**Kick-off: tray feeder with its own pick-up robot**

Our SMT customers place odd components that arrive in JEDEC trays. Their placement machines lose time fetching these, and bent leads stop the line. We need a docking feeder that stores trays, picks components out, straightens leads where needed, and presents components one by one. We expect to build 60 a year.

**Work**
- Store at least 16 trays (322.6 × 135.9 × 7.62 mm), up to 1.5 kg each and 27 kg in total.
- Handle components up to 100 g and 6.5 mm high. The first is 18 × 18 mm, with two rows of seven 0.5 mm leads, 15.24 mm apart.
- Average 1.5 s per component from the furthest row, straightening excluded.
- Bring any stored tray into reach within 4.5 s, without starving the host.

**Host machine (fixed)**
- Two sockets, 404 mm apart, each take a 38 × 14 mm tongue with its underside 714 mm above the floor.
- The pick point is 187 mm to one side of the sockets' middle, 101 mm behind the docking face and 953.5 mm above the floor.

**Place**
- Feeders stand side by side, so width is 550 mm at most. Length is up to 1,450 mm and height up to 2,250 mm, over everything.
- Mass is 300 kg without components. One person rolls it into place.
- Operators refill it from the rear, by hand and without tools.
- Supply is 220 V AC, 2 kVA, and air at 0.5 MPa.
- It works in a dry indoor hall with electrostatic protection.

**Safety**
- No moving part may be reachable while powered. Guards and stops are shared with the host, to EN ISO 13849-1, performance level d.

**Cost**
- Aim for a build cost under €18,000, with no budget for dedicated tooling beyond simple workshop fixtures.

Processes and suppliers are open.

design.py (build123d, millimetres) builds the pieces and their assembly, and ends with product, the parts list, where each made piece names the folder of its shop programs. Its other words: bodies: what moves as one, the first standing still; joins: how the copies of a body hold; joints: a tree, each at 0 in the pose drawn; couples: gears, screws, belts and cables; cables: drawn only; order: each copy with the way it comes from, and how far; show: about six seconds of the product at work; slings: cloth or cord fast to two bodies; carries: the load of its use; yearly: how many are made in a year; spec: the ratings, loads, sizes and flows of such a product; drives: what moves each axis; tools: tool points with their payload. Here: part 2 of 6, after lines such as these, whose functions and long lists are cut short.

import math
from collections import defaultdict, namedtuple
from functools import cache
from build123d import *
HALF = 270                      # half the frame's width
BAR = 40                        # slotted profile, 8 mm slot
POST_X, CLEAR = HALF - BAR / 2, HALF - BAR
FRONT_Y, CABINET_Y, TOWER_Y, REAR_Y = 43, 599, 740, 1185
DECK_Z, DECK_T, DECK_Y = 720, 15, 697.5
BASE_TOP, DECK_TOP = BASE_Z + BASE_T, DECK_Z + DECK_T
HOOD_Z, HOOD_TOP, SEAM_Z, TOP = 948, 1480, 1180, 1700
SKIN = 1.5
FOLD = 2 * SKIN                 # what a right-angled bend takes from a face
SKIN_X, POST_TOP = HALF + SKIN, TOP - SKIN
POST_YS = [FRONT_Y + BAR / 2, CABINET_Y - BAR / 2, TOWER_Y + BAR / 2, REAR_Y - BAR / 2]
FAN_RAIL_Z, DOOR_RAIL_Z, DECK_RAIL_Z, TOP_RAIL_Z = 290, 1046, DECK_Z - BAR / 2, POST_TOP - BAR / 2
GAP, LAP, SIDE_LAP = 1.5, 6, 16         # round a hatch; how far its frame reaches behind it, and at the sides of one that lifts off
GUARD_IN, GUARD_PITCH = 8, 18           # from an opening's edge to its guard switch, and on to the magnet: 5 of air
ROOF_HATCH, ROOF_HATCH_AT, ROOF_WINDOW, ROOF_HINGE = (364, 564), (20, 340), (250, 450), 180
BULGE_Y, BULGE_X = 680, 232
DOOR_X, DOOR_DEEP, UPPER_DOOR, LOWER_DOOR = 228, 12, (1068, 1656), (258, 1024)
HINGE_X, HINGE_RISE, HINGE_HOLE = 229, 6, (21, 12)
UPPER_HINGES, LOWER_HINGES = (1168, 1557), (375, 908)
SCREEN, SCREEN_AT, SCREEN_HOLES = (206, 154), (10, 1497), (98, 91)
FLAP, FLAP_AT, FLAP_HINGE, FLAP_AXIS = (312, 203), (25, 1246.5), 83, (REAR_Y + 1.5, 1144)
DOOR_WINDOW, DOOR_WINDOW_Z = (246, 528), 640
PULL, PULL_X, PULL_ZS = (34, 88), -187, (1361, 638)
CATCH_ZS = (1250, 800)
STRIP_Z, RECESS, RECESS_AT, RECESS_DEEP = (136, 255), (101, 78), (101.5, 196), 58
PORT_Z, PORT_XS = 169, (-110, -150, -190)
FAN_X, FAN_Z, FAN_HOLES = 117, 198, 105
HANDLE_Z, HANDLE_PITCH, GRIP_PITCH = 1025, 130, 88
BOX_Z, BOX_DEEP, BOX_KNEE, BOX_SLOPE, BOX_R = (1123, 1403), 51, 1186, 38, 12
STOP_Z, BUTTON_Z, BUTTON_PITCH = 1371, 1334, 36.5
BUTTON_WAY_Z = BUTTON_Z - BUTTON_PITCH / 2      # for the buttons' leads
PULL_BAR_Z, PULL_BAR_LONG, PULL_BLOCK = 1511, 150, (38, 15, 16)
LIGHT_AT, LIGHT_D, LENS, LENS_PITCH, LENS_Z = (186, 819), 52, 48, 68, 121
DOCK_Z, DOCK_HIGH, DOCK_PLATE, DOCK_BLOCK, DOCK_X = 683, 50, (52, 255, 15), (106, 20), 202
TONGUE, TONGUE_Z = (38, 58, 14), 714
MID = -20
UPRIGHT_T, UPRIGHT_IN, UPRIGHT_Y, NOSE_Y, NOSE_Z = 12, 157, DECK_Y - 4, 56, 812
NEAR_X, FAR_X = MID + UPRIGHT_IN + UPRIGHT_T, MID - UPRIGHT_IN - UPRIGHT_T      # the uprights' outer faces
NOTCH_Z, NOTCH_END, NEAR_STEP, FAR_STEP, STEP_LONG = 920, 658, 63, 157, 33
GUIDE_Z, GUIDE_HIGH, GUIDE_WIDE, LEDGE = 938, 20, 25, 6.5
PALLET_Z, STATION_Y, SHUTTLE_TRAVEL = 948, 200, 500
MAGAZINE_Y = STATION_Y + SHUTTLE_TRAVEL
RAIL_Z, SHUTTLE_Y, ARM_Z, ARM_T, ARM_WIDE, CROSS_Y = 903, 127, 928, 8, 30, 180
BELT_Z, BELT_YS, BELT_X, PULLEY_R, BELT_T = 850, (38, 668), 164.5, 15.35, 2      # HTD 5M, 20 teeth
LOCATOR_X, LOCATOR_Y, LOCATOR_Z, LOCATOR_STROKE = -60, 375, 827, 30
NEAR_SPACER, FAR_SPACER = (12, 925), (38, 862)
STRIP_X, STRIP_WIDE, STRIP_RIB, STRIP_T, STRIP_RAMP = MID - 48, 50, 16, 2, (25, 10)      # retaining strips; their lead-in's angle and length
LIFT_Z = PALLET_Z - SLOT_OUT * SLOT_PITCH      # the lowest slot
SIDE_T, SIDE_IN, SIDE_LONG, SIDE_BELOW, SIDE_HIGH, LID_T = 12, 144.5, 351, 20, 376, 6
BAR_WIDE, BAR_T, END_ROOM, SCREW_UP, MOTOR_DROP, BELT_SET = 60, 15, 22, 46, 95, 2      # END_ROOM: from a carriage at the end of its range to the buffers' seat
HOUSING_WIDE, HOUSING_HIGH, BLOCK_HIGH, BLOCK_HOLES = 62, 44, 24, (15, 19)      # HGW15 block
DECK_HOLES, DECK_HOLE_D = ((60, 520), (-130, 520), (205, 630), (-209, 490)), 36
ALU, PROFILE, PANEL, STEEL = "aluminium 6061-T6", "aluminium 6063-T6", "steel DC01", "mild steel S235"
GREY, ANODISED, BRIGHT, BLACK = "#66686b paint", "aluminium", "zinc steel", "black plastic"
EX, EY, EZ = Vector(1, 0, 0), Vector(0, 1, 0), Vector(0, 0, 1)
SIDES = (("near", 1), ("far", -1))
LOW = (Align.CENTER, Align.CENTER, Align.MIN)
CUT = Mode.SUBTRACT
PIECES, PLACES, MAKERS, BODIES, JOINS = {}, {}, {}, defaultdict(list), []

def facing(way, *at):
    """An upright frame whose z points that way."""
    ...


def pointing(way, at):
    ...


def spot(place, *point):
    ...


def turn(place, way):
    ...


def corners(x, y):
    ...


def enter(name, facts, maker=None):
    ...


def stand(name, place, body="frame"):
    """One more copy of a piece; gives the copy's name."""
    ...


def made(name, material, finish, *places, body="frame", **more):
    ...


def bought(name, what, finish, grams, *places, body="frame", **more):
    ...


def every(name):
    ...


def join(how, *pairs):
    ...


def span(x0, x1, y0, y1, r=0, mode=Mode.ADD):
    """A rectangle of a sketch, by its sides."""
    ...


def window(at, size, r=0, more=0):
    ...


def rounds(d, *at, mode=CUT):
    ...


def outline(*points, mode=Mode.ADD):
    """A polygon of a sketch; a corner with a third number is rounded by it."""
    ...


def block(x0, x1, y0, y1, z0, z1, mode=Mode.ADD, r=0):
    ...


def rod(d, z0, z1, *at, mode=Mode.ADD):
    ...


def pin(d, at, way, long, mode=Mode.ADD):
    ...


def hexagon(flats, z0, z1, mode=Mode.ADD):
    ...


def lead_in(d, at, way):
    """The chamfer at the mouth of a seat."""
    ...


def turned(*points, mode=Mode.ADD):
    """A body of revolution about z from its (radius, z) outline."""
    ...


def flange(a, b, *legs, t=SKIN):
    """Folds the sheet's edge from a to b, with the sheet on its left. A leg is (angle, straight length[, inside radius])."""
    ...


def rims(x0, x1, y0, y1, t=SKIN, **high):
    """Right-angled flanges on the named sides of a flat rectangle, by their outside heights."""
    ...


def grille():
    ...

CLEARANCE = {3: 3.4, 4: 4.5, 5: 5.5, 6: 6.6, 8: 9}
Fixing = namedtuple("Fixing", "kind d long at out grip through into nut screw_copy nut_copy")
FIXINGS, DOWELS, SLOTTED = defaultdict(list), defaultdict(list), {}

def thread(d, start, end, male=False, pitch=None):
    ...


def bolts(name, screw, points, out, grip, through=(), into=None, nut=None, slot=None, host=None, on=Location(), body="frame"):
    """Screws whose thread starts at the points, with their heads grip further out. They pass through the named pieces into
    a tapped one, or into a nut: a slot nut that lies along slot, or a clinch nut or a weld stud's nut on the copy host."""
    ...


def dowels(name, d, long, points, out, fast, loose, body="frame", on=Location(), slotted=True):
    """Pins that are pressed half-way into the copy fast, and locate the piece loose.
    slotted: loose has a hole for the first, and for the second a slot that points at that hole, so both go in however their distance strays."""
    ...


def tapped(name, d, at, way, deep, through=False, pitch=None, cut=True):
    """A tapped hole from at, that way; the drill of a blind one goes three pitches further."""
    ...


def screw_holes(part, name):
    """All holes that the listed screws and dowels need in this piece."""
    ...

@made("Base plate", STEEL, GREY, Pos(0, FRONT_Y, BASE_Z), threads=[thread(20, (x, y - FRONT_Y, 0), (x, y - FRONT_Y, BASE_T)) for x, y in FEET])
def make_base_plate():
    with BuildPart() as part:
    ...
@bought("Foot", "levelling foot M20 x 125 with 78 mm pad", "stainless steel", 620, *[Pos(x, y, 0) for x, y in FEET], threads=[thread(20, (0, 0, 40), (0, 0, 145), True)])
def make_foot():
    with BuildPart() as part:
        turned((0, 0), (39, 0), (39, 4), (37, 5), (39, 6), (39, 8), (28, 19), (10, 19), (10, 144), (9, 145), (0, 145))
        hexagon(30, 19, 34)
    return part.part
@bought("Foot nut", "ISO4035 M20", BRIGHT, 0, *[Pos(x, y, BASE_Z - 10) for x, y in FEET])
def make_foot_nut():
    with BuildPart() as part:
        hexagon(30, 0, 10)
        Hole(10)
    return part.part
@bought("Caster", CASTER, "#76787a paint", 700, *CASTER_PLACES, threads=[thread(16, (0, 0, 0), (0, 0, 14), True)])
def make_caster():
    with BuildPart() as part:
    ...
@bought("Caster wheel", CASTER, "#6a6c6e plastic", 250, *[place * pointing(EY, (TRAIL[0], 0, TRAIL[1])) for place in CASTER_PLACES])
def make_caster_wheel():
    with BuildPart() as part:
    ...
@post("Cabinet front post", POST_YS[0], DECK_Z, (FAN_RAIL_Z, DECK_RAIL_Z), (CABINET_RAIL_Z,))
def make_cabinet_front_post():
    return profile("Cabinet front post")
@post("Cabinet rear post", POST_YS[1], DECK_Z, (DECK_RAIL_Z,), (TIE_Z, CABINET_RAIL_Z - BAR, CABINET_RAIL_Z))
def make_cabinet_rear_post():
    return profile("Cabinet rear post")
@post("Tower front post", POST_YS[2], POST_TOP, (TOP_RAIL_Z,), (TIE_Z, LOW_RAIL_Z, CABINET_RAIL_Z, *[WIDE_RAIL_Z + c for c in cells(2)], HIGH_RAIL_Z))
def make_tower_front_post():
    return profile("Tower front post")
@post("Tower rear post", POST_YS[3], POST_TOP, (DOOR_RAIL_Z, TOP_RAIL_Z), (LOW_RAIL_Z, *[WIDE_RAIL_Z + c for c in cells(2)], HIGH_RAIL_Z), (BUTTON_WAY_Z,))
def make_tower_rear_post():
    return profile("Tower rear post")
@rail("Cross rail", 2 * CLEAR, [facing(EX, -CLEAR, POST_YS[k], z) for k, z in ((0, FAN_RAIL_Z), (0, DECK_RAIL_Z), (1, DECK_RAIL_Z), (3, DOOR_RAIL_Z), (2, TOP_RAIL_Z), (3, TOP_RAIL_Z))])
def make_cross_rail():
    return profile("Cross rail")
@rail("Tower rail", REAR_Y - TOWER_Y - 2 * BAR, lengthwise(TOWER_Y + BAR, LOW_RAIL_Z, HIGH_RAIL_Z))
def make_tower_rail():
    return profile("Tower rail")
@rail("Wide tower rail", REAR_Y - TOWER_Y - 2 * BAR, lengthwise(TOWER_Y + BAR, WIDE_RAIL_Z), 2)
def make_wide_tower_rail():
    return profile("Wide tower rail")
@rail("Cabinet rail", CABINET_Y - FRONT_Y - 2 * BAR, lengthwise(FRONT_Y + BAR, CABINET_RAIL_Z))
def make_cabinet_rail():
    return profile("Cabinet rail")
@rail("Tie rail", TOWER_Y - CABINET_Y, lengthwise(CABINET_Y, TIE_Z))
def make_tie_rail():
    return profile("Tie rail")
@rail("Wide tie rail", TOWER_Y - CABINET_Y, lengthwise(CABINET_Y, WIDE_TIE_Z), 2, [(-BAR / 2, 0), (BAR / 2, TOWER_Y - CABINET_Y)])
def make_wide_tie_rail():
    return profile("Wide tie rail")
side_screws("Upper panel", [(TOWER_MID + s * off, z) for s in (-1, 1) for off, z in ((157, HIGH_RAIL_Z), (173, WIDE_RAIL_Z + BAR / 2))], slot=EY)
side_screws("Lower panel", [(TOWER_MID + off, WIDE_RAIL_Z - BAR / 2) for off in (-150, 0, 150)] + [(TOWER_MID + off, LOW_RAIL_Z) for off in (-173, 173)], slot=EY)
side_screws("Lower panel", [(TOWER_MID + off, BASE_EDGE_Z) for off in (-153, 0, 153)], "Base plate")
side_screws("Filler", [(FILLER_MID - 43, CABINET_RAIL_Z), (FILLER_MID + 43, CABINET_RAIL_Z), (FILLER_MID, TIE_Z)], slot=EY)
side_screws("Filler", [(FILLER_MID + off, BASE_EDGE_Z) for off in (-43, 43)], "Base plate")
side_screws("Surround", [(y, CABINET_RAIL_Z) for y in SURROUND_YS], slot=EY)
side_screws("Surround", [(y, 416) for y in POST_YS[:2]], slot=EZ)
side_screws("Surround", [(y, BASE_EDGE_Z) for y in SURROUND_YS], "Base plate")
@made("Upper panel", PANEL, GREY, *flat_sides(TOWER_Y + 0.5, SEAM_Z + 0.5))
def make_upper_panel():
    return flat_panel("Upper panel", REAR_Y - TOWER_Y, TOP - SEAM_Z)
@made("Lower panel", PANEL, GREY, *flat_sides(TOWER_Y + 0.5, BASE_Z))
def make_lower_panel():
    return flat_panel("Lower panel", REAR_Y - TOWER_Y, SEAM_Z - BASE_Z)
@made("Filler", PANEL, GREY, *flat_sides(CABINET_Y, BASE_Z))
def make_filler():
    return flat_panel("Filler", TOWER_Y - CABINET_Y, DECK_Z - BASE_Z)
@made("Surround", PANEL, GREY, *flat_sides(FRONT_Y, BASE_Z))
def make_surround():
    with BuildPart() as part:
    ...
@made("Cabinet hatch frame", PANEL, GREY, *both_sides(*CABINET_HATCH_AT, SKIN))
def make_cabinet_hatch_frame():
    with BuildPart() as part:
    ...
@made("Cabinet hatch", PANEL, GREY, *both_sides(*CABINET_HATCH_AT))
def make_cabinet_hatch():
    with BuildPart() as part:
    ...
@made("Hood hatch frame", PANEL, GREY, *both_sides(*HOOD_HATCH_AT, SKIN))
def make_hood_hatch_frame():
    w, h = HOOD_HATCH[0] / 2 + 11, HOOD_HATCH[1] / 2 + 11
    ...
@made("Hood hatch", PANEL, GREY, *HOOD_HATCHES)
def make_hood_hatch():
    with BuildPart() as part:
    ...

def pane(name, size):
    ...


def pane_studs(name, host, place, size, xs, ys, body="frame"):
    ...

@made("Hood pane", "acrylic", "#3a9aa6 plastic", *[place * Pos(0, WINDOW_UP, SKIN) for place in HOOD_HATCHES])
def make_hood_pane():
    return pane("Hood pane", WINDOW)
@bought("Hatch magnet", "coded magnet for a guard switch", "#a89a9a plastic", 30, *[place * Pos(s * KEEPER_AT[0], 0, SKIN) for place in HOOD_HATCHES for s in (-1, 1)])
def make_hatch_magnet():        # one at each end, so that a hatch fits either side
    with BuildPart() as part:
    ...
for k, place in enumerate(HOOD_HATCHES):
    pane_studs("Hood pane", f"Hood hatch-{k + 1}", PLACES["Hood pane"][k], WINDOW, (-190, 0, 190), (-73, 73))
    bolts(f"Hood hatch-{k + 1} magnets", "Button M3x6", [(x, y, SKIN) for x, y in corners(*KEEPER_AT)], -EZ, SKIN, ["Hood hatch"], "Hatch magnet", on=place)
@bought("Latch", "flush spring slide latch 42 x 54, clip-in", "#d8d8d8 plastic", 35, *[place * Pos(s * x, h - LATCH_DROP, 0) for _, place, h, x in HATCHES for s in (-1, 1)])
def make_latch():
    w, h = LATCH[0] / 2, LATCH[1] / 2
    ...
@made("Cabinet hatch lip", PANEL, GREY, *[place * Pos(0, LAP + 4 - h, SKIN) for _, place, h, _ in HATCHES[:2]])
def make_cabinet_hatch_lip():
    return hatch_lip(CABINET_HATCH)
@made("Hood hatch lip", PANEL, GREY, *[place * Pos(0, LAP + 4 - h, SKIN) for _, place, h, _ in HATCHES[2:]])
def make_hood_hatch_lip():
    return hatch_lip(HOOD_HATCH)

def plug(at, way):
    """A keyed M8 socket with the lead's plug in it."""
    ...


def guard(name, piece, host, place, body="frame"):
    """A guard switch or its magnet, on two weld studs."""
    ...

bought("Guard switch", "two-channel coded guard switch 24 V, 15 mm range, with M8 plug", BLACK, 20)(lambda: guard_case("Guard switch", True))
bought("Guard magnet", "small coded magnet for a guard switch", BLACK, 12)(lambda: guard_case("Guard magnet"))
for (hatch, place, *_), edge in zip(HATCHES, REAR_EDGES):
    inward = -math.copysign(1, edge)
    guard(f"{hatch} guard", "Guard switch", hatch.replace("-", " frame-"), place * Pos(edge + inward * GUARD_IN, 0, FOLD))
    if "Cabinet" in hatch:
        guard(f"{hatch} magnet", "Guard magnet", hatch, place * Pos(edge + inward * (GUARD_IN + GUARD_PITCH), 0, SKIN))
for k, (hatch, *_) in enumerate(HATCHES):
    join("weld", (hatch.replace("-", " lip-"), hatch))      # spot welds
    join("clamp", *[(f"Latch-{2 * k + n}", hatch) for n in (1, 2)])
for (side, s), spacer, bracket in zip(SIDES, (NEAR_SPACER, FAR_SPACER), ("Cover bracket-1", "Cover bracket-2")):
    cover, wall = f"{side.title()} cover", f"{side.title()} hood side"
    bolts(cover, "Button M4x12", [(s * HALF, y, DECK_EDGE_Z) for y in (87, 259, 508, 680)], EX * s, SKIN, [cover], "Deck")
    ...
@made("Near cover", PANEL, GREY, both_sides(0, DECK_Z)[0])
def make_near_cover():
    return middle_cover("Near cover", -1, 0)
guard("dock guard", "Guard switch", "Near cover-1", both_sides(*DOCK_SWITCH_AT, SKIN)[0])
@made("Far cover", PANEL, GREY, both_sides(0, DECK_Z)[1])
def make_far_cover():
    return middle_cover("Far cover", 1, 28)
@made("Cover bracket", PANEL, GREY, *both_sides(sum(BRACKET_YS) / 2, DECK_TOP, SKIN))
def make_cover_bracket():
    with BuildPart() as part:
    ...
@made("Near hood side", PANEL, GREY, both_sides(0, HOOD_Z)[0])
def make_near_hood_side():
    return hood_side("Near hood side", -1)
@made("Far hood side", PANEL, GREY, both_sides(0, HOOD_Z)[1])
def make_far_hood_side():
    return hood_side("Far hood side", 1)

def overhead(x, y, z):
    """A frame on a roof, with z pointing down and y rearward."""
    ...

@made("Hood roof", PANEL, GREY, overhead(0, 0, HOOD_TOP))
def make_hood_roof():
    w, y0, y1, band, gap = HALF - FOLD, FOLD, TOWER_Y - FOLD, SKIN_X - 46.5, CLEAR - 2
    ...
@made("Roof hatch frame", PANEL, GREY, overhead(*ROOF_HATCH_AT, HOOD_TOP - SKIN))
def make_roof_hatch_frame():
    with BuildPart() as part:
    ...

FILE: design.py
@made("Roof hatch", PANEL, GREY, overhead(*ROOF_HATCH_AT, HOOD_TOP), body="roof hatch")
def make_roof_hatch():
    with BuildPart() as part:
        with BuildSketch():
            RectangleRounded(ROOF_HATCH[0] - 4, ROOF_HATCH[1] - 4, 1)
            window((0, 0), ROOF_WINDOW, 15)
            rounds(20, (22 - ROOF_HATCH[0] / 2, 0))     # finger hole
        extrude(amount=SKIN)
        screw_holes(part, "Roof hatch")
    return part.part


@made("Roof pane", "acrylic", "clear", overhead(*ROOF_HATCH_AT, HOOD_TOP - SKIN), body="roof hatch")
def make_roof_pane():
    return pane("Roof pane", ROOF_WINDOW)


pane_studs("Roof pane", "Roof hatch-1", PLACES["Roof pane"][0], ROOF_WINDOW, (0,), (-150, 150), "roof hatch")
join("weld", ("Roof hatch frame-1", "Hood roof-1"))
ROOF_GUARD = overhead(ROOF_HATCH_AT[0] + ROOF_HATCH[0] / 2, ROOF_HATCH_AT[1] + 110, HOOD_TOP)
guard("roof guard", "Guard switch", "Roof hatch frame-1", ROOF_GUARD * Pos(-4, 0, FOLD))
guard("roof magnet", "Guard magnet", "Roof hatch-1", ROOF_GUARD * Pos(GUARD_PITCH - 4, 0, SKIN), "roof hatch")

# ---- Tower front and roof, signal light

bolts("tower front", "Button M4x12", [(s * POST_X, TOWER_Y, z) for s in (1, -1) for z in (1533, 1649)], -EY, SKIN, ["Tower front"], nut="Slot nut", slot=EZ)
bolts("tower roof", "Button M8x12", [(s * POST_X, y, POST_TOP) for s in (1, -1) for y in POST_YS[2:]], EZ, SKIN, ["Tower roof"])
bolts("light", "Button M4x12", [Vector(*LIGHT_AT, POST_TOP) + Vector(27, 0).rotate(Axis.Z, 120 * k + 30) for k in range(3)], EZ, SKIN + 6, ["Light base", "Tower roof"], nut="Clinch nut", host="Tower roof-1")


@made("Tower front", PANEL, GREY, facing(EY, 0, BULGE_Y, HOOD_TOP))
def make_tower_front():
    w, high = BULGE_X - FOLD, POST_TOP - HOOD_TOP
    with BuildPart() as part:
        with BuildSketch():
            span(-w, w, 0, high)
        extrude(amount=SKIN)
        for a, b in (((w, 0), (w, high)), ((-w, high), (-w, 0))):
            flange(a, b, (90, TOWER_Y - BULGE_Y - 2 * FOLD), (-90, HALF - BULGE_X - SKIN))
        screw_holes(part, "Tower front")
    return part.part


@made("Tower roof", PANEL, GREY, Pos(0, TOWER_Y, POST_TOP))
def make_tower_roof():
    with BuildPart() as part:
        with BuildSketch():
            span(-HALF, HALF, -SKIN, REAR_Y - TOWER_Y)
            span(-BULGE_X, BULGE_X, BULGE_Y - TOWER_Y, 0)
            rounds(16, (LIGHT_AT[0], LIGHT_AT[1] - TOWER_Y))
        extrude(amount=SKIN)
        screw_holes(part, "Tower roof")
    return part.part


LIGHT = "three-tier LED signal light 24 V 3 W"


@bought("Light base", LIGHT, "#c3c3d2 plastic", 220, Pos(*LIGHT_AT, TOP))
def make_light_base():
    r = LIGHT_D / 2
    with BuildPart() as part:
        turned((0, 0), (33, 0), (33, 6), (20, 6), (16, 14), (16, 22), (12, 24), (20, 34), (r, 36), (r, LENS_Z), (0, LENS_Z))
        screw_holes(part, "Light base")
    return part.part


def light_tier(high):
    with BuildPart() as part:
        Cylinder(LIGHT_D / 2, high, align=LOW)
        chamfer(part.edges().filter_by(GeomType.CIRCLE), 0.6)
    return part.part


@bought("Light ring", LIGHT, "#c3c3d2 plastic", 15, *[Pos(*LIGHT_AT, TOP + LENS_Z + LENS + k * LENS_PITCH) for k in range(3)])
def make_light_ring():
    return light_tier(LENS_PITCH - LENS)


for k, (colour, shade) in enumerate((("Yellow", "#d8d020"), ("Red", "#d01818"), ("Green", "#20c840"))):
    bought(f"{colour} lens", LIGHT, f"{shade} plastic", 40, Pos(*LIGHT_AT, TOP + LENS_Z + k * LENS_PITCH))(lambda: light_tier(LENS))


# ======================================================================== Rear doors

def at_rear(x, z, inset=0):
    """A frame on the rear face, with z pointing in."""
    return facing(-EY, x, REAR_Y - inset, z)


def door(name, zs, openings):
    w, y0, y1 = DOOR_X - FOLD, FOLD, zs[1] - zs[0] - FOLD
    with BuildPart() as part:
        with BuildSketch():
            span(-w, w, y0, y1)
            for (x, z), size, r in openings:
                window((x, z - zs[0]), size, r)
        extrude(amount=SKIN)
        rims(-w, w, y0, y1, left=DOOR_DEEP, right=DOOR_DEEP, top=DOOR_DEEP, bottom=DOOR_DEEP)
        screw_holes(part, name)
    return part.part


@made("Upper door", PANEL, GREY, at_rear(0, UPPER_DOOR[0]), body="upper door")
def make_upper_door():
    flap = ((FLAP_AT[0], FLAP_AT[1] - 1), (FLAP[0] + 2 * GAP, FLAP[1] + 5), 1)
    return door("Upper door", UPPER_DOOR, [(SCREEN_AT, SCREEN, 1), flap, ((PULL_X, PULL_ZS[0]), PULL, 2)])


@made("Lower door", PANEL, GREY, at_rear(0, LOWER_DOOR[0]), body="lower door")
def make_lower_door():
    return door("Lower door", LOWER_DOOR, [((0, DOOR_WINDOW_Z), DOOR_WINDOW, 20), ((PULL_X, PULL_ZS[1]), PULL, 2)])


@made("Door pane", "acrylic", "#8d7f8d plastic", at_rear(0, DOOR_WINDOW_Z, SKIN), body="lower door")
def make_door_pane():
    return pane("Door pane", DOOR_WINDOW)


pane_studs("Door pane", "Lower door-1", PLACES["Door pane"][0], DOOR_WINDOW, (0,), (-210, -70, 70, 210), "lower door")

HINGE, ROOF_AXIS_X = "friction hinge 70 x 44, 2 N m, with stop", ROOF_HATCH_AT[0] - ROOF_HATCH[0] / 2 + 1
HINGES = [(facing(EY, HINGE_X, REAR_Y, z), name) for name, zs in (("Upper door", UPPER_HINGES), ("Lower door", LOWER_HINGES)) for z in zs]
HINGES += [(Pos(ROOF_AXIS_X, ROOF_HATCH_AT[1] + s * ROOF_HINGE, HOOD_TOP), "Roof hatch") for s in (-1, 1)]
HINGE_OPEN = 110
for place, name in HINGES:
    holes = lambda side, z: [(side * HINGE_HOLE[0], s * HINGE_HOLE[1], z) for s in (-1, 1)]
    bolts(f"{name} leaves", "Sunk M5x10", holes(1, -SKIN), EZ, 5 + SKIN, ["Hinge leaf", name], nut="Clinch nut", host=f"{name}-1", on=place, body=name.lower())
    if name == "Roof hatch":
        bolts(f"{name} hinges", "Sunk M5x10", holes(-1, -SKIN), EZ, 5 + SKIN, ["Hinge", "Hood roof"], nut="Clinch nut", host="Hood roof-1", on=place)
    else:
        bolts(f"{name} hinges", "Sunk M5x16", holes(-1, 0), EZ, 5, ["Hinge"], nut="Slot nut", slot=EZ, on=place)


@bought("Hinge", HINGE, "#cfcfd4 paint", 45, *[place for place, _ in HINGES], material="zinc")
def make_hinge():
    with BuildPart() as part:
        block(-35, -6.5, -22, 22, 0, 5, r=2)
        for y in (-22, 8):
            block(-9, 0, y, y + 14, 0.5, 5)
            pin(11, (0, y, HINGE_RISE), EY, 14)
        pin(5, (0, -8, HINGE_RISE), EY, 16)
        screw_holes(part, "Hinge")
    return part.part


@bought("Hinge leaf", HINGE, "#cfcfd4 paint", 40, *[place for place, _ in HINGES], body=[name.lower() for _, name in HINGES], material="zinc")
def make_hinge_leaf():
    with BuildPart() as part:
        block(6.5, 35, -22, 22, 0, 5, r=2)
        block(0, 9, -7.9, 7.9, 0.5, 5)
        pin(11, (0, -7.9, HINGE_RISE), EY, 15.8)
        pin(5.1, (0, -8, HINGE_RISE), EY, 16, CUT)
        screw_holes(part, "Hinge leaf")
    return part.part


@bought("Door pull", "recessed pull 47 x 102, clip-in", "#55565a plastic", 30, *[at_rear(PULL_X, z) for z in PULL_ZS], body=["upper door", "lower door"], material="ABS")
def make_door_pull():
    w, h = PULL[0] / 2, PULL[1] / 2
    with BuildPart() as part:
        block(-23.5, 23.5, -51, 51, -2, 0, r=3)
        block(-w, w, -h, h, 0, 16, r=2)
        block(2 - w, w - 2, 2 - h, h - 2, -2, 14, CUT, 2)
    return part.part


join("clamp", ("Door pull-1", "Upper door-1"), ("Door pull-2", "Lower door-1"))      # by spring clips that aren't drawn
bolts("catches", "Cap M4x16", [(-CLEAR, POST_YS[3], z + s * 20) for z in CATCH_ZS for s in (-1, 1)], EX, 5, ["Door catch"], nut="Slot nut", slot=EZ)


@bought("Door catch", "magnetic door catch with two-channel guard switch 24 V and M8 plug", BLACK, 70, *[facing(EX, -CLEAR, POST_YS[3], z) for z in CATCH_ZS])
def make_door_catch():
    with BuildPart() as part:
        block(-14, 7, -28, 28, 0, 5, r=2)
        block(-14, 7, -13, 13, 5, 24)
        block(7, BAR / 2 - SKIN, -13, 13, 9, 24)
        plug((-14, 0, 14), -EX)
        screw_holes(part, "Door catch")
    return part.part


SCREEN_PLUGS = [(70, y, 32) for y in (-55, -35)]      # link and supply
bolts("screen", "Button M3x6", [(x, y, SKIN) for x, y in corners(*SCREEN_HOLES)], -EZ, SKIN, ["Upper door"], "Screen", on=at_rear(*SCREEN_AT), body="upper door")


@bought("Screen", "10 inch touch screen 24 V 8 W, rear mounted", "#5a5058 plastic", 900, at_rear(*SCREEN_AT), body="upper door")
def make_screen():
    with BuildPart() as part:
        block(-112, 112, -98, 98, SKIN, 12, r=4)
        block(0.3 - SCREEN[0] / 2, SCREEN[0] / 2 - 0.3, 0.3 - SCREEN[1] / 2, SCREEN[1] / 2 - 0.3, 0.5, SKIN, r=1)
        block(-90, 90, -70, 70, 12, 32, r=6)
        for at in SCREEN_PLUGS:
            plug(at, EZ)
        screw_holes(part, "Screen")
    return part.part


# ---- Refill flap: trays slide through it onto a pallet's open end. The far tray goes in first and is pushed 11 aside, against its holder.
# The whole magazine, or with the gate off single pallets, come out through the upper door.

FLAP_HINGES, SMALL_HINGE = [at_rear(FLAP_AT[0] + s * FLAP_HINGE, FLAP_AXIS[1], REAR_Y - FLAP_AXIS[0]) for s in (-1, 1)], "concealed weld-on friction hinge 40 mm, all steel, 0.5 N m, with stop"
KNOB_Z = FLAP_AT[1] + FLAP[1] / 2 - 11
for place in FLAP_HINGES:
    bolts("flap", "Button M3x5", [(s * 10, 26, 3) for s in (-1, 1)], -EZ, SKIN, ["Flap"], "Flap hinge leaf", on=place, body="flap")
bolts("knob", "Button M4x8", [(FLAP_AT[0], REAR_Y, KNOB_Z)], -EY, SKIN, ["Flap"], "Flap knob", body="flap")
join("weld", ("Flap hinge-1", "Upper door-1"), ("Flap hinge-2", "Upper door-1"), ("Flap stop-1", "Upper door-1"))
FLAP_GUARD = at_rear(FLAP_AT[0] + FLAP[0] / 2 - 28, FLAP_AT[1] + FLAP[1] / 2, SKIN) * Rot(0, 0, 90)
guard("flap guard", "Guard switch", "Upper door-1", FLAP_GUARD * Pos(10, 0, 0), "upper door")
guard("flap magnet", "Guard magnet", "Flap-1", FLAP_GUARD * Pos(10 - GUARD_PITCH, 0, 0), "flap")


@made("Flap", PANEL, GREY, at_rear(*FLAP_AT), body="flap")
def make_flap():
    with BuildPart() as part:
        with BuildSketch():
            span(-FLAP[0] / 2, FLAP[0] / 2, 2 - FLAP[1] / 2, FLAP[1] / 2, 1)
        extrude(amount=SKIN)
        screw_holes(part, "Flap")
    return part.part


@made("Flap stop", PANEL, GREY, at_rear(FLAP_AT[0], FLAP_AT[1] + FLAP[1] / 2, SKIN), body="upper door")
def make_flap_stop():
    with BuildPart() as part:
        with BuildSketch():
            span(-100, 100, -5, 18, 2)
        extrude(amount=SKIN)
    return part.part


@bought("Flap hinge", SMALL_HINGE, "steel", 20, *FLAP_HINGES, body="upper door", material=STEEL)
def make_flap_hinge():
    with BuildPart() as part:
        block(-20, 20, -24, -2, 3, 5.5)
        for x in (-20, 10):
            block(x, x + 10, -2, 0, 0, 5.5)
            pin(4.6, (x, 0, 0), EX, 10)
        pin(2.5, (-10, 0, 0), EX, 20)
    return part.part


@bought("Flap hinge leaf", SMALL_HINGE, "steel", 20, *FLAP_HINGES, body="flap", material=STEEL)
def make_flap_hinge_leaf():
    with BuildPart() as part:
        block(-20, 20, 3, 33, 3, 6)
        block(-9.9, 9.9, 0.3, 3, 0, 6)
        pin(4.6, (-9.9, 0, 0), EX, 19.8)
        pin(2.6, (-10, 0, 0), EX, 20, CUT)
        screw_holes(part, "Flap hinge leaf")
    return part.part


@bought("Flap knob", "aluminium knob 18 x 18, M4", ANODISED, 12, facing(EY, FLAP_AT[0], REAR_Y, KNOB_Z), body="flap")
def make_flap_knob():
    with BuildPart() as part:
        turned((0, 0), (7, 0), (7, 12), (9, 14), (9, 17), (8, 18), (0, 18))
        screw_holes(part, "Flap knob")
    return part.part


# ======================================================================== Panels between the posts

def infill(name, zs, grilles=(), holes=(), openings=(), **more):
    w, y1 = CLEAR - FOLD, zs[1] - zs[0] - FOLD * bool(more)
    with BuildPart() as part:
        with BuildSketch():
            span(-w, w, 0, y1)
            for x, z in grilles:
                with Locations((x, z - zs[0])):
                    add(grille(), mode=CUT)
            for d, x, z in holes:
                rounds(d, (x, z - zs[0]))
            for (x, z), size in openings:
                window((x, z - zs[0]), size, 1)
        extrude(amount=SKIN)
        rims(-w, w, 0, y1, left=30, right=30, **more)
        screw_holes(part, name)
    return part.part


FAN_STRIP_Z, FRONT_PANEL_Z, INFILL_Y = (BASE_TOP + 1, FAN_RAIL_Z - BAR / 2 - 1), (FAN_RAIL_Z + BAR / 2 + 1, DECK_Z - BAR - 1), FRONT_Y + 2
for name, zs, y in (("Fan strip", FAN_STRIP_Z, POST_YS[0]), ("Front panel", FRONT_PANEL_Z, POST_YS[0]), ("Connector strip", STRIP_Z, POST_YS[3])):
    for side, s in SIDES:
        bolts(f"{name} {side}", "Button M4x12", [(s * CLEAR, y, z) for z in (zs[0] + 14, zs[1] - 14)], EX * -s, SKIN, [name], nut="Slot nut", slot=EZ)


@made("Front panel", PANEL, GREY, facing(EY, 0, INFILL_Y, FRONT_PANEL_Z[0]))
def make_front_panel():
    return infill("Front panel", FRONT_PANEL_Z)


@made("Fan strip", PANEL, GREY, facing(EY, 0, INFILL_Y, FAN_STRIP_Z[0]))
def make_fan_strip():
    return infill("Fan strip", FAN_STRIP_Z, grilles=[(s * FAN_X, FAN_Z) for s in (-1, 1)])


FANS = [facing(EY, s * FAN_X, INFILL_Y + SKIN, FAN_Z) for s in (1, -1)]
for place in FANS:
    bolts("fans", "Button M4x35", [(x, y, 25) for x, y in corners(FAN_HOLES / 2, FAN_HOLES / 2)], -EZ, 25 + SKIN, ["Fan", "Fan strip"], nut="Flange nut", on=place)


@bought("Fan", "fan 120 x 25, 24 V 3 W", BLACK, 160, *FANS)
def make_fan():
    with BuildPart() as part:
        with BuildSketch():
            RectangleRounded(120, 120, 6)
            Circle(57, mode=CUT)
        extrude(amount=25)
        rod(42, 2, 25)
        block(-58, 58, -3, 3, 22, 25)
        block(-3, 3, -58, 58, 22, 25)
        with PolarLocations(37, 7):
            with Locations(Pos(0, 0, 11) * Rot(32, 0, 0)):
                Box(35, 24, 1.5)
        screw_holes(part, "Fan")
    return part.part


PORTS = list(zip((20, 16, 16), PORT_XS))
bolts("inlet", "Button M3x6", [(x, y, SKIN) for x, y in corners(11, 11)], -EZ, SKIN, ["Connector strip"], "Mains inlet", on=at_rear(PORT_XS[0], PORT_Z))
bolts("isolator", "Button M4x8", [(-21.5, s * 17.5, RECESS_DEEP) for s in (-1, 1)], -EZ, SKIN, ["Switch recess"], "Main switch", on=at_rear(*RECESS_AT, SKIN))
join("weld", ("Switch recess-1", "Connector strip-1"))


@made("Connector strip", PANEL, GREY, at_rear(0, STRIP_Z[0]))
def make_connector_strip():
    return infill("Connector strip", STRIP_Z, holes=[(d + 0.2, x, PORT_Z) for d, x in PORTS], openings=[(RECESS_AT, RECESS)], top=DOOR_DEEP)


RECESS_FLOOR, SWITCH_X = facing(EY, RECESS_AT[0], REAR_Y - SKIN - RECESS_DEEP, RECESS_AT[1]), -31


@made("Switch recess", PANEL, GREY, RECESS_FLOOR)
def make_switch_recess():
    w, h = RECESS[0] / 2 - SKIN, RECESS[1] / 2 - SKIN
    with BuildPart() as part:
        with BuildSketch():
            Rectangle(2 * w, 2 * h)
            window((SWITCH_X, 0), (20.4, 40.4), 0.5)
        extrude(amount=SKIN)
        rims(-w, w, -h, h, left=RECESS_DEEP, right=RECESS_DEEP, top=RECESS_DEEP, bottom=RECESS_DEEP)
        screw_holes(part, "Switch recess")
    return part.part


@bought("Main switch", "two-pole main switch 250 V 16 A", BLACK, 180, RECESS_FLOOR)
def make_main_switch():
    with BuildPart() as part:
        block(-46, 30, -32, 32, -45, 0, r=2)
        block(SWITCH_X - 10, SWITCH_X + 10, -20, 20, 0, 6)
        block(SWITCH_X - 7, SWITCH_X + 7, 2, 10, 6, 16)
        screw_holes(part, "Main switch")
    return part.part


@bought("Mains inlet", "circular three-pin mains inlet 250 V 16 A, flanged", BRIGHT, 45, at_rear(PORT_XS[0], PORT_Z))
def make_mains_inlet():
    with BuildPart() as part:
        block(-15, 15, -15, 15, SKIN, SKIN + 4, r=3)
        rod(20, -1, 30)
        rod(16, -1, 10, mode=CUT)
        rod(2.5, 1, 10, (0, 4), (-3.5, -2), (3.5, -2))
        screw_holes(part, "Mains inlet")
    return part.part


def bulkhead(bore):
    with BuildPart() as part:
        rod(19, -2, 0)
        rod(16, 0, 26)
        rod(bore, -2, 10, mode=CUT)
    return part.part


BULKHEAD_THREAD = [thread(16, (0, 0, 0), (0, 0, 14), True, 1)]
bought("Air inlet", "push-in bulkhead union 8 mm, M16 x 1", "nickel", 30, at_rear(PORT_XS[1], PORT_Z), threads=BULKHEAD_THREAD)(lambda: bulkhead(8))
bought("Host socket", "keyed 19-pin circular socket 16 mm, 24 V", "nickel", 20, at_rear(PORT_XS[2], PORT_Z), threads=BULKHEAD_THREAD)(lambda: bulkhead(13))

# ======================================================================== On the rear posts

BOX_FACE, BOX_WIDE, BOX_TAB = REAR_Y + BOX_DEEP, BAR - 2 * SKIN, 17
BUTTON_ZS = [STOP_Z, *[BUTTON_Z - k * BUTTON_PITCH for k in range(4)]]
BUTTONS = [facing(-EY, -POST_X, BOX_FACE, z) for z in BUTTON_ZS]
bolts("button box", "Button M4x12", [(-POST_X, REAR_Y, z) for z in (BOX_Z[1] + 9, BOX_Z[0] - 12)], EY, SKIN, ["Button box"], nut="Slot nut", slot=EZ)
join("weld", ("Box cheek-1", "Button box-1"), ("Box cheek-2", "Button box-1"))
join("press", ("Lead grommet-1", "Tower rear post-2"))
BOX_DROP = (BOX_DEEP - SKIN) / math.tan(math.radians(BOX_SLOPE))


@bought("Lead grommet", "cable sleeve grommet 8 x 38", "black rubber", 1, facing(EY, -POST_X, POST_YS[3], BUTTON_WAY_Z), material="rubber")
def make_lead_grommet():
    with BuildPart() as part:
        Cylinder(4.2, 38)
        Hole(3.4)
    return part.part


@made("Button box", PANEL, GREY, facing(-EY, -POST_X, BOX_FACE, BOX_KNEE))
def make_button_box():
    w, top, slope = BOX_WIDE / 2, BOX_Z[1] - BOX_KNEE - BOX_R - SKIN, math.radians(BOX_SLOPE)
    with BuildPart() as part:
        with BuildSketch():
            span(-w, w, 0, top)
            rounds(16.2, *[(0, z - BOX_KNEE) for z in BUTTON_ZS])
        extrude(amount=SKIN)
        flange((w, top), (-w, top), (90, BOX_DEEP - BOX_R - SKIN - FOLD, BOX_R), (-90, BOX_TAB - SKIN))
        flange((-w, 0), (w, 0), (BOX_SLOPE, (BOX_DEEP - SKIN - 3 * SKIN * (1 - math.cos(slope))) / math.sin(slope)), (-BOX_SLOPE, BOX_TAB))
        screw_holes(part, "Button box")
    return part.part


@made("Box cheek", PANEL, GREY, *[facing(EX, x, REAR_Y, BOX_KNEE) for x in (-CLEAR - SKIN, -HALF)])
def make_box_cheek():
    top = BOX_Z[1] - BOX_KNEE
    with BuildPart() as part:
        with BuildSketch():
            outline((0, -BOX_DROP - 1), (SKIN, -BOX_DROP - 1), (BOX_DEEP, -1, FOLD), (BOX_DEEP, top, BOX_R + SKIN), (0, top))
        extrude(amount=SKIN)
    return part.part


def push_button(head):
    with BuildPart() as part:
        turned((0, 30), (7, 30), (7, 14), (8, 14), (8, 0), (10, 0), (10, -3), *head)
    return part.part


BUTTON_THREAD = [thread(16, (0, 0, 0), (0, 0, 14), True, 1)]
bought("Stop button", "emergency stop button 16 mm, two NC contacts, 24 V", "#d01818 plastic", 25, BUTTONS[0], threads=BUTTON_THREAD)(
    lambda: push_button([(7, -3), (7, -10), (13, -11), (13, -17), (9, -20), (0, -21)]))
for place, (colour, shade) in zip(BUTTONS[1:], (("Green", "#208a28"), ("Red", "#a82020"), ("Yellow", "#a8a030"), ("Blue", "#5848b0"))):
    bought(f"{colour} button", f"push button 16 mm, 24 V, {colour.lower()}", f"{shade} plastic", 12, place, threads=BUTTON_THREAD)(lambda: push_button([(8, -3), (8, -5), (0, -6)]))


@bought("Panel nut", "panel nut M16 x 1", BRIGHT, 4, *[place * Pos(0, 0, SKIN) for place in BUTTONS + PLACES["Air inlet"] + PLACES["Host socket"]], threads=[thread(16, (0, 0, 0), (0, 0, 4), pitch=1)])
def make_panel_nut():
    with BuildPart() as part:
        hexagon(19, 0, 4)
        Hole(8)
    return part.part


HANDLES = [facing(EY, s * POST_X, REAR_Y, HANDLE_Z) for s in (1, -1)]
for place in HANDLES:
    bolts("handles", "Button M6x16", [(0, s * HANDLE_PITCH / 2, 0) for s in (-1, 1)], EZ, 6, ["Push handle"], nut="Slot nut", slot=EZ, on=place)


@bought("Push handle", "bridge handle 130 mm, die-cast aluminium", "#d6d6d6 paint", 110, *HANDLES)
def make_push_handle():
    half = [(77, 0), (77, 6), (57, 6), (38, 45, 3)], [(33, 36, 2), (50, 0)]
    with BuildPart() as part:
        with BuildSketch(Plane.YZ):
            outline(*half[0], *[(-y, *rest) for y, *rest in half[0][::-1] + half[1][::-1]], *half[1])
        extrude(amount=9, both=True)
        screw_holes(part, "Push handle")
    return part.part


PULL_BAR = facing(EY, -POST_X, REAR_Y + 2, PULL_BAR_Z)
for end, s in (("upper", 1), ("lower", -1)):
    bolts("pull bar", "Cap M5x20", [(-POST_X, REAR_Y, PULL_BAR_Z + s * (PULL_BAR_LONG + PULL_BLOCK[1]) / 2)], EY, 10, ["Pull bar block"], nut="Slot nut", slot=EZ)
    bolts(f"pull bar {end}", "Cap M4x20", [(x, s * PULL_BAR_LONG / 2, 6) for x in (-12, 12)], EY * s, 10, ["Pull bar block"], "Pull bar", on=PULL_BAR)


@made("Pull bar", ALU, ANODISED, PULL_BAR)
def make_pull_bar():
    with BuildPart() as part:
        with BuildSketch():
            Rectangle(PULL_BLOCK[0] - 2, PULL_BAR_LONG)
        extrude(amount=12)
        screw_holes(part, "Pull bar")
    return part.part


@made("Pull bar block", ALU, "#55565a paint", *[PULL_BAR * Rot(0, 0, a) * Pos(0, PULL_BAR_LONG / 2, -2) for a in (0, 180)])
def make_pull_bar_block():
    with BuildPart() as part:
        with BuildSketch():
            span(-PULL_BLOCK[0] / 2, PULL_BLOCK[0] / 2, 0, PULL_BLOCK[1], 2)
        extrude(amount=PULL_BLOCK[2])
        screw_holes(part, "Pull bar block")
    return part.part


MAGAZINE_MID, LID_Z = MAGAZINE_Y + SIDE_LONG / 2, LIFT_Z - SIDE_BELOW + SIDE_HIGH
GRIPS = [PULL_BAR * Pos(0, 9, 12), *[Pos(MID + s * 115, MAGAZINE_MID + 10, LID_Z + LID_T) for s in (1, -1)]]
GRIP_FEET = [(0, s * GRIP_PITCH / 2, 0) for s in (-1, 1)]
bolts("pull grip", "Sunk M4x20", GRIP_FEET, -EZ, 12, ["Pull bar"], "Bow handle", on=GRIPS[0])
for place in GRIPS[1:]:
    bolts("lid grips", "Cap M4x12", GRIP_FEET, -EZ, LID_T, ["Magazine lid"], "Bow handle", on=place, body="lift")


@bought("Bow handle", "bow handle 8 x 88, M4", "chrome", 50, *GRIPS, body=["frame", "lift", "lift"])
def make_bow_handle():
    y = GRIP_PITCH / 2
    with BuildPart() as part:
        with BuildLine(Plane.YZ):
            FilletPolyline((-y, 0), (-y, 26), (y, 26), (y, 0), radius=10)
        with BuildSketch():
            rounds(8, (0, -y), mode=Mode.ADD)
        sweep()
        for foot in GRIP_FEET:
            tapped("Bow handle", 4, foot, EZ, 10)
    return part.part


# ======================================================================== Bought drive parts that the axes share

GUIDES = {15: (15, 24, 47, 61, BLOCK_HOLES, 4, 10, 170), 20: (17.5, 30, 63, 78, (20, 26.5), 5, 9, 400)}      # rail height, block height, width, length, holes, rail screw, its grip, grams
RAIL_PITCH = 60

def rail_section(size, more=0):
    w, h = size / 2 + more, GUIDES[size][0]
    half = [(w, -more), (w, h - 9), (w - 2, h - 7), (w - 2, h - 5), (w, h - 3), (w, h + more)]
    return half + [(-y, z) for y, z in half[::-1]]


def linear_rail(name, size, long, first, into, *places, skip=0, body="frame", datum=False):
    """A profile rail along x, screwed down at every second hole and at its ends. datum: the first copy is pushed against two pins."""
    high, *_, d, grip, _ = GUIDES[size]
    holes = [(x, 0) for x in range(first, long - 8, RAIL_PITCH)]
    for place in places:
        bolts(name, f"Cap M{d}x20", [p for k, p in enumerate(holes) if k % 2 == skip or k in (0, len(holes) - 1)], EZ, grip, into=into, on=place, body=body)
    if datum:
        dowels(name, 4, 8, [(x, -size / 2 - 2, 0) for x in (first + RAIL_PITCH / 2, holes[-1][0] - RAIL_PITCH / 2)], EZ, f"{into}-1", name, body, places[0], slotted=False)

    @bought(name, f"profile rail guide HGW{size}", "steel", round(long * size * 0.1), *places, body=body)
    def make_rail():
        with BuildPart() as part:
            with BuildSketch(Plane.YZ):
                outline(*rail_section(size))
            extrude(amount=long)
            rod(CLEARANCE[d], 0, high, *holes, mode=CUT)
            rod(1.9 * d, grip, high, *holes, mode=CUT)
        return part.part


def guide_block(name, size):
    _, high, wide, long, *_ = GUIDES[size]
    waist = wide * 0.36
    with BuildPart() as part:
        block(-long / 2, long / 2, -waist, waist, 4.5, high - 1, r=1)
        block(9 - long / 2, long / 2 - 9, -wide / 2, wide / 2, high * 2 / 3, high)
        with BuildSketch(Plane.YZ):
            outline(*rail_section(size, 0.03))
        extrude(amount=long, both=True, mode=CUT)
        screw_holes(part, name)
    return part.part


SERVO_FACE = {60: (50, 70, 14, 30, 5), 40: (30, 46, 8, 25, 4)}      # pilot, bolt circle, shaft, its length, screw


def servo(name, watts, size, long, grams, place, into, body, rotor, brake=""):
    """An AC servo motor: case with stator and encoder, and its rotor. Its two plugs stand on +y."""
    pilot, circle, shaft, reach, d = SERVO_FACE[size]
    what, h, holes = f"AC servo motor 220 V {watts} W, 3000 rpm, 17-bit encoder{brake}", size / 2, corners(*[circle / 2 / math.sqrt(2)] * 2)
    bolts(name, f"Cap M{d}x16", holes if size > 40 else holes[::3], -EZ, 7, [name], into, on=place, body=body)

    @bought(name, what, "black paint", round(0.75 * grams), place, body=body)
    def make_case():
        with BuildPart() as part:
            block(-h, h, -h, h, -long, -7, r=3)
            rod(2 * d + 2, -long, -7, *holes, mode=CUT)
            block(-h, h, -h, h, -7, 0, r=3)
            rod(pilot, 0, 2.5)
            for z in (2 - long, 30 - long):
                block(-8, 8, h, h + 12, z, z + 18, r=2)
            rod(shaft + 0.05, 20 - long, 3, mode=CUT)
            rod(h + 0.6, 29.9 - long, -11.9, mode=CUT)
            screw_holes(part, name)
        return part.part

    @bought(f"{name} rotor", what, "steel", round(0.25 * grams), place, body=rotor)
    def make_rotor():
        with BuildPart() as part:
            rod(shaft, 21 - long, reach)
            rod(h, 30 - long, -12)
            block(-h, h, shaft / 2 - 0.5, h, 8, reach, CUT)
        return part.part


def toothed_pulley(name, belt, bore, set_screw=True):
    w = belt / 2 + 0.5
    with BuildPart() as part:
        with BuildSketch():
            Circle(PULLEY_R)
            with PolarLocations(PULLEY_R - 0.6, 20, 9):
                Circle(1.6, mode=CUT)
        extrude(amount=w, both=True)
        rod(36, w, w + 1)
        rod(36, -w - 1, -w)
        rod(bore, -w - 1, w + 1, mode=CUT)
        if set_screw:
            tapped(name, 4, (0, PULLEY_R, 0), -EY, PULLEY_R - bore / 2 + 1, True)
    return part.part


def set_screw(name, size, place, shaft, body):
    """A set screw along +y whose tip bears on the shaft's flat."""
    bolts(name, f"Set {size}", [(0, shaft / 2 - 0.5, 0)], EY, int(size.split("x")[1]), on=place, body=body)


def belt_loop(centres, r, thick, wide):      # a timing belt is drawn without its teeth
    with BuildPart() as part:
        with BuildSketch():
            with Locations((centres / 2, 0)):
                SlotCenterToCenter(centres, 2 * (r + thick))
                SlotCenterToCenter(centres, 2 * r, mode=CUT)
        extrude(amount=wide / 2, both=True)
    return part.part


BEARINGS = {"6002": (15, 20.4, 32, 9), "608": (8, 12.5, 22, 7), "7000": (10, 15.1, 26, 8), "7002": (15, 20.4, 32, 9)}


def ring(bore, outside, wide):
    with BuildPart() as part:
        Cylinder(outside / 2, wide, align=LOW)
        Hole(bore / 2)
    return part.part


def bearing(number, place, fixed, turning):
    bore, inner, outside, wide = BEARINGS[number]
    facts = {"bought": f"BEARING {number}"} if number[0] == "6" else {"bought": f"angular contact ball bearing {number}A, {bore} x {outside} x {wide}", "material": "bearing steel 100Cr6", "finish": "steel"}
    enter(f"Bearing {number} outer", facts, lambda: ring(inner + 0.1, outside, wide))
    enter(f"Bearing {number} inner", dict(facts), lambda: ring(bore, inner, wide))
    return [stand(f"Bearing {number} outer", place, fixed), stand(f"Bearing {number} inner", place, turning)]


def lock_nut(d, nose, outside, high):
    with BuildPart() as part:
        rod(nose, 0, 2)
        hexagon(outside, 2, high)
        Hole(d / 2)
    return part.part


def e_clip(groove, outside, thick):
    with BuildPart() as part:
        with BuildSketch():
            Circle(outside / 2)
            Circle(groove / 2, mode=CUT)
            span(0, outside, -0.42 * groove, 0.42 * groove, mode=CUT)
        extrude(amount=thick)
    return part.part


def ball_nut(name, shaft, body, flange_d, flats, long):
    with BuildPart() as part:
        with BuildSketch():
            Circle(flange_d / 2)
            Rectangle(flats, flange_d, mode=Mode.INTERSECT)
        extrude(amount=10)
        rod(body, -long, 0)
        Hole(shaft / 2 + 0.03)
        screw_holes(part, name)
    return part.part


BUFFER, LARGE_BUFFER = 14, END_ROOM - 2
BUFFERS = {"Buffer": (10, BUFFER, 4, 5, 3), "Large buffer": (14, LARGE_BUFFER, 4, 5, 6), "Foot buffer": (20, 25, 6, 10, 14)}      # diameter, length, the stud's thread and length, grams
FLAG_HALF, LIMIT_PAST = 11, 1           # a limit sensor trips past the range, and before the buffer is met


def urethane_stop(d, long, m, stud):
    with BuildPart() as part:
        turned((0, -stud), (m / 2, -stud), (m / 2, 0), (d / 2, 0), (d / 2, long - 1), (d / 2 - 1, long), (0, long))
    return part.part


for name, (d, long, m, stud, grams) in BUFFERS.items():
    bought(name, f"urethane stop {d} x {long} with M{m} stud", "#b8b050 plastic", grams, threads=[thread(m, (0, 0, 0), (0, 0, -stud), True)])(lambda name=name: urethane_stop(*BUFFERS[name][:4]))


def buffers(name, points, out, into, on=Location(), body="frame", piece="Buffer"):
    for at, way in ((spot(on, p), turn(on, out)) for p in points):
        FIXINGS[name].append(Fixing("Buffer", *BUFFERS[piece][2:4], at, way, 0, (), into, None, stand(piece, pointing(way, at), body), None))


@bought("Slot sensor", "slot photo sensor 24 V NPN, 4 mm gap, with plug", BLACK, 8)
def make_slot_sensor():
    with BuildPart() as part:
        block(-12, 12, 0, 2.5, -13, 0)
        block(-3, 3, 0, 6.5, -13, 0)
        block(-3, 3, -3.5, 6.5, 0, 13)
        block(-3, 3, -0.5, 3.5, 4, 13, CUT)
        screw_holes(part, "Slot sensor")
    return part.part


@made("Flag", "stainless steel 304", "stainless steel")
def make_flag():
    with BuildPart() as part:
        with BuildSketch():
            span(-FLAG_HALF, FLAG_HALF, 6, 40, 2)
        extrude(amount=1)
        screw_holes(part, "Flag")
    return part.part


def switches(name, edge, travel, now, on_bar, on_carriage, fixed, moving):
    """Two limit sensors and a home sensor on a bar's edge, and the flag on the carriage. edge: x along the travel from its start, y outward."""
    sensors = []
    for x in (-FLAG_HALF - LIMIT_PAST, 24, travel + FLAG_HALF + LIMIT_PAST):
        sensors.append(stand("Slot sensor", edge * Pos(x, 0, 0), fixed))
        bolts(f"{name} sensors", "Cap M3x8", [(x + s * 8.5, 0, -7) for s in (-1, 1)], EY, 2.5, ["Slot sensor"], on_bar, on=edge, body=fixed)
    bolts(f"{name} flag", "Button M4x8", [(now + s * 6, 1, 34) for s in (-1, 1)], EY, 1, ["Flag"], on_carriage, on=edge, body=moving)
    return sensors, stand("Flag", edge * facing(EY, now, 1, 0), moving)


def milled_plate(name, x0, x1, y0, y1, thick, r=0, bores=(), windows=(), seat=None):
    """seat: the diameter of a bore about the origin, and the face (1 top, -1 bottom) from which it is entered."""
    with BuildPart() as part:
        with BuildSketch():
            span(x0, x1, y0, y1, r)
            for d, *at in bores:
                rounds(d, *at)
            for at, size in windows:
                window(at, size, 12)
        extrude(amount=thick)
        if seat:
            rod(seat[0], 0, thick, mode=CUT)
            lead_in(seat[0], (0, 0, thick * (seat[1] > 0)), EZ * -seat[1])
        screw_holes(part, name)
    return part.part


# ======================================================================== Deck and dock

bolts("deck", "Cap M8x20", [(s * POST_X, y, DECK_Z) for s in (1, -1) for y in POST_YS[:2]], EZ, 6, ["Deck"])


@made("Deck", ALU, "#77787c paint", Pos(0, FRONT_Y, DECK_Z))
def make_deck():
    long, rib = DECK_Y - FRONT_Y, STRIP_X + STRIP_WIDE / 2
    with BuildPart() as part:
        with BuildSketch():
            span(-HALF, HALF, 0, long)
            span(rib - 7, rib + 7, long - STRIP_RIB - 2, long + 10, 6.5, CUT)       # for the retaining strip's rib
            rounds(DECK_HOLE_D, *[(x, y - FRONT_Y) for x, y in DECK_HOLES])
        extrude(amount=DECK_T)
        screw_holes(part, "Deck")
    return part.part


@bought("Grommet", "open cable bush 36 mm", "black rubber", 6, *[Pos(x, y, DECK_Z) for x, y in DECK_HOLES], material="rubber")
def make_grommet():
    r = DECK_HOLE_D / 2
    with BuildPart() as part:
        turned((r - 1.5, 0), (r - 0.5, 0), (r + 0.3, 2), (r + 0.3, DECK_T), (r + 2, DECK_T), (r + 2, DECK_T + 2), (r - 1.5, DECK_T + 2))
    return part.part


join("press", *[(grommet, "Deck-1") for grommet in every("Grommet")])
DOCK_FACE = FRONT_Y - DOCK_PLATE[2]
DOCK_BLOCKS = [facing(-EY, MID + s * DOCK_X, DOCK_FACE, DOCK_Z) for s in (1, -1)]
for place, (side, hand) in zip(DOCK_BLOCKS, SIDES):
    plate = f"{side.title()} dock plate"
    bolts("dock plates", "Cap M6x20", [(MID + hand * x, FRONT_Y, DECK_RAIL_Z) for x in (69, 103, 137)], -EY, 9, [plate], nut="Slot nut", slot=EX)
    bolts("dock blocks", "Cap M6x25", [(s * 17, DECK_RAIL_Z - DOCK_Z, 0) for s in (-1, 1)], EZ, 13, ["Dock block"], plate, on=place)
    bolts("tongues", "Cap M5x25", [(s * 10, TONGUE_Z - DOCK_Z + TONGUE[2] / 2, DOCK_BLOCK[1]) for s in (-1, 1)], -EZ, 14, ["Dock block"], "Dock tongue", on=place)


@made("Near dock plate", ALU, ANODISED, facing(-EY, MID, FRONT_Y, DOCK_Z))
def make_near_dock_plate():
    return milled_plate("Near dock plate", DOCK_PLATE[0], DOCK_PLATE[1], 0, DOCK_HIGH, DOCK_PLATE[2])


@made("Far dock plate", ALU, ANODISED, facing(-EY, MID, FRONT_Y, DOCK_Z))
def make_far_dock_plate():
    return milled_plate("Far dock plate", -DOCK_PLATE[1], -DOCK_PLATE[0], 0, DOCK_HIGH, DOCK_PLATE[2])


@made("Dock block", "steel C45", "nickel", *DOCK_BLOCKS)
def make_dock_block():
    return milled_plate("Dock block", -DOCK_BLOCK[0] / 2, DOCK_BLOCK[0] / 2, 0, DOCK_HIGH, DOCK_BLOCK[1])


@made("Dock tongue", "steel C45", "nickel", *[Pos(MID + s * DOCK_X, DOCK_FACE - DOCK_BLOCK[1], TONGUE_Z) for s in (1, -1)])
def make_dock_tongue():
    w, long = TONGUE[0] / 2, TONGUE[1]
    with BuildPart() as part:
        with BuildSketch():
            outline((w, 0), (-w, 0), (-w, -33), (-8, -long), (8, -long), (w, -33))
        extrude(amount=TONGUE[2])
        screw_holes(part, "Dock tongue")
    return part.part


FRONT_BRACKET = facing(-EY, -96, 75, DECK_TOP)
bolts("front bracket", "Cap M5x16", [(x, 0, 7.5) for x in (9, 60)], -EY, 9, ["Deck"], "Front bracket", on=FRONT_BRACKET)


@made("Front bracket", ALU, ANODISED, FRONT_BRACKET)
def make_front_bracket():
    with BuildPart() as part:
        with BuildSketch():
            outline((0, 0), (72, 0), (72, 22), (36, 22, 5), (17, 52, 5), (17, 104), (0, 104))
        extrude(amount=15)
        screw_holes(part, "Front bracket")
        for y in (66, 94):      # for the host's own fittings
            tapped("Front bracket", 5, (17, y, 7.5), -EX, 10)
    return part.part


# ======================================================================== Station: uprights, guides, shuttle, locator

UPRIGHTS = {"Near": (NEAR_X - UPRIGHT_T, 1, NEAR_STEP, NEAR_SPACER), "Far": (FAR_X, -1, FAR_STEP, FAR_SPACER)}
GUIDE_IN, PROBE_Z = UPRIGHT_IN + UPRIGHT_T - GUIDE_WIDE, RAIL_Z - 20.5
PROBE_YS = (SHUTTLE_Y - 18, SHUTTLE_Y + SHUTTLE_TRAVEL + 18)
for side, (x, s, step, spacer) in UPRIGHTS.items():
    middle, name = x + UPRIGHT_T / 2, f"{side} upright"
    bolts("uprights", "Cap M6x20", [(middle, y, DECK_TOP) for y in (100, 290, 480, 670)], -EZ, 8, ["Deck"], name)
    # The rear dowel, by the magazine's exit, places the upright; the front one only aligns it
    dowels(name, 6, 20, [(middle, y, DECK_TOP) for y in (640, 130)], -EZ, f"{name}-1", "Deck")
    bolts("guides", "Cap M4x25", [(middle, y, GUIDE_Z) for y in (step + 18, UPRIGHT_Y - 12)], EZ, 15, [f"{side} guide"], name)
    bolts(f"{side} spreader", "Cap M5x25", [(MID + s * UPRIGHT_IN, LOCATOR_Y + off, LOCATOR_Z - 6) for off in (-20, 20)], EX * s, UPRIGHT_T, [name], "Spreader")
    bolts(f"{side} spacer", "Cap M4x20", [(MID + s * (UPRIGHT_IN + UPRIGHT_T), *spacer)], EX * -s, UPRIGHT_T, [name], f"{side} spacer")


# Spare M4 holes, for sensors and stops that are fitted to order
SPARE_HOLES = {"Near": [(50, 902), (50, 891), (94, 890), (111, 890)],
               "Far": [(17, 905), (93, 905), (93, 892), (206, 905), (246, 905), (319, 905), (230, 873), (249, 873), (319, 861), (339, 828), (339, 799)]}


def spare_holes(side):
    for y, z in SPARE_HOLES[side]:
        tapped(f"{side} upright", 4, (y, z - DECK_TOP, UPRIGHT_T), -EZ, UPRIGHT_T, True)


def upright_sketch(step):
    low, ledge, top, nose = NOTCH_Z - DECK_TOP, GUIDE_Z - DECK_TOP, HOOD_Z - DECK_TOP, NOSE_Z - DECK_TOP
    outline((NOSE_Y, 0), (UPRIGHT_Y, 0), (UPRIGHT_Y, ledge), (NOTCH_END, ledge), (NOTCH_END, low, 5), (step + STEP_LONG, low, 5), (step + STEP_LONG, ledge),
            (step, ledge, 5), (step, top), (0, top, 4), (0, nose, 4), (NOSE_Y, nose, 15))
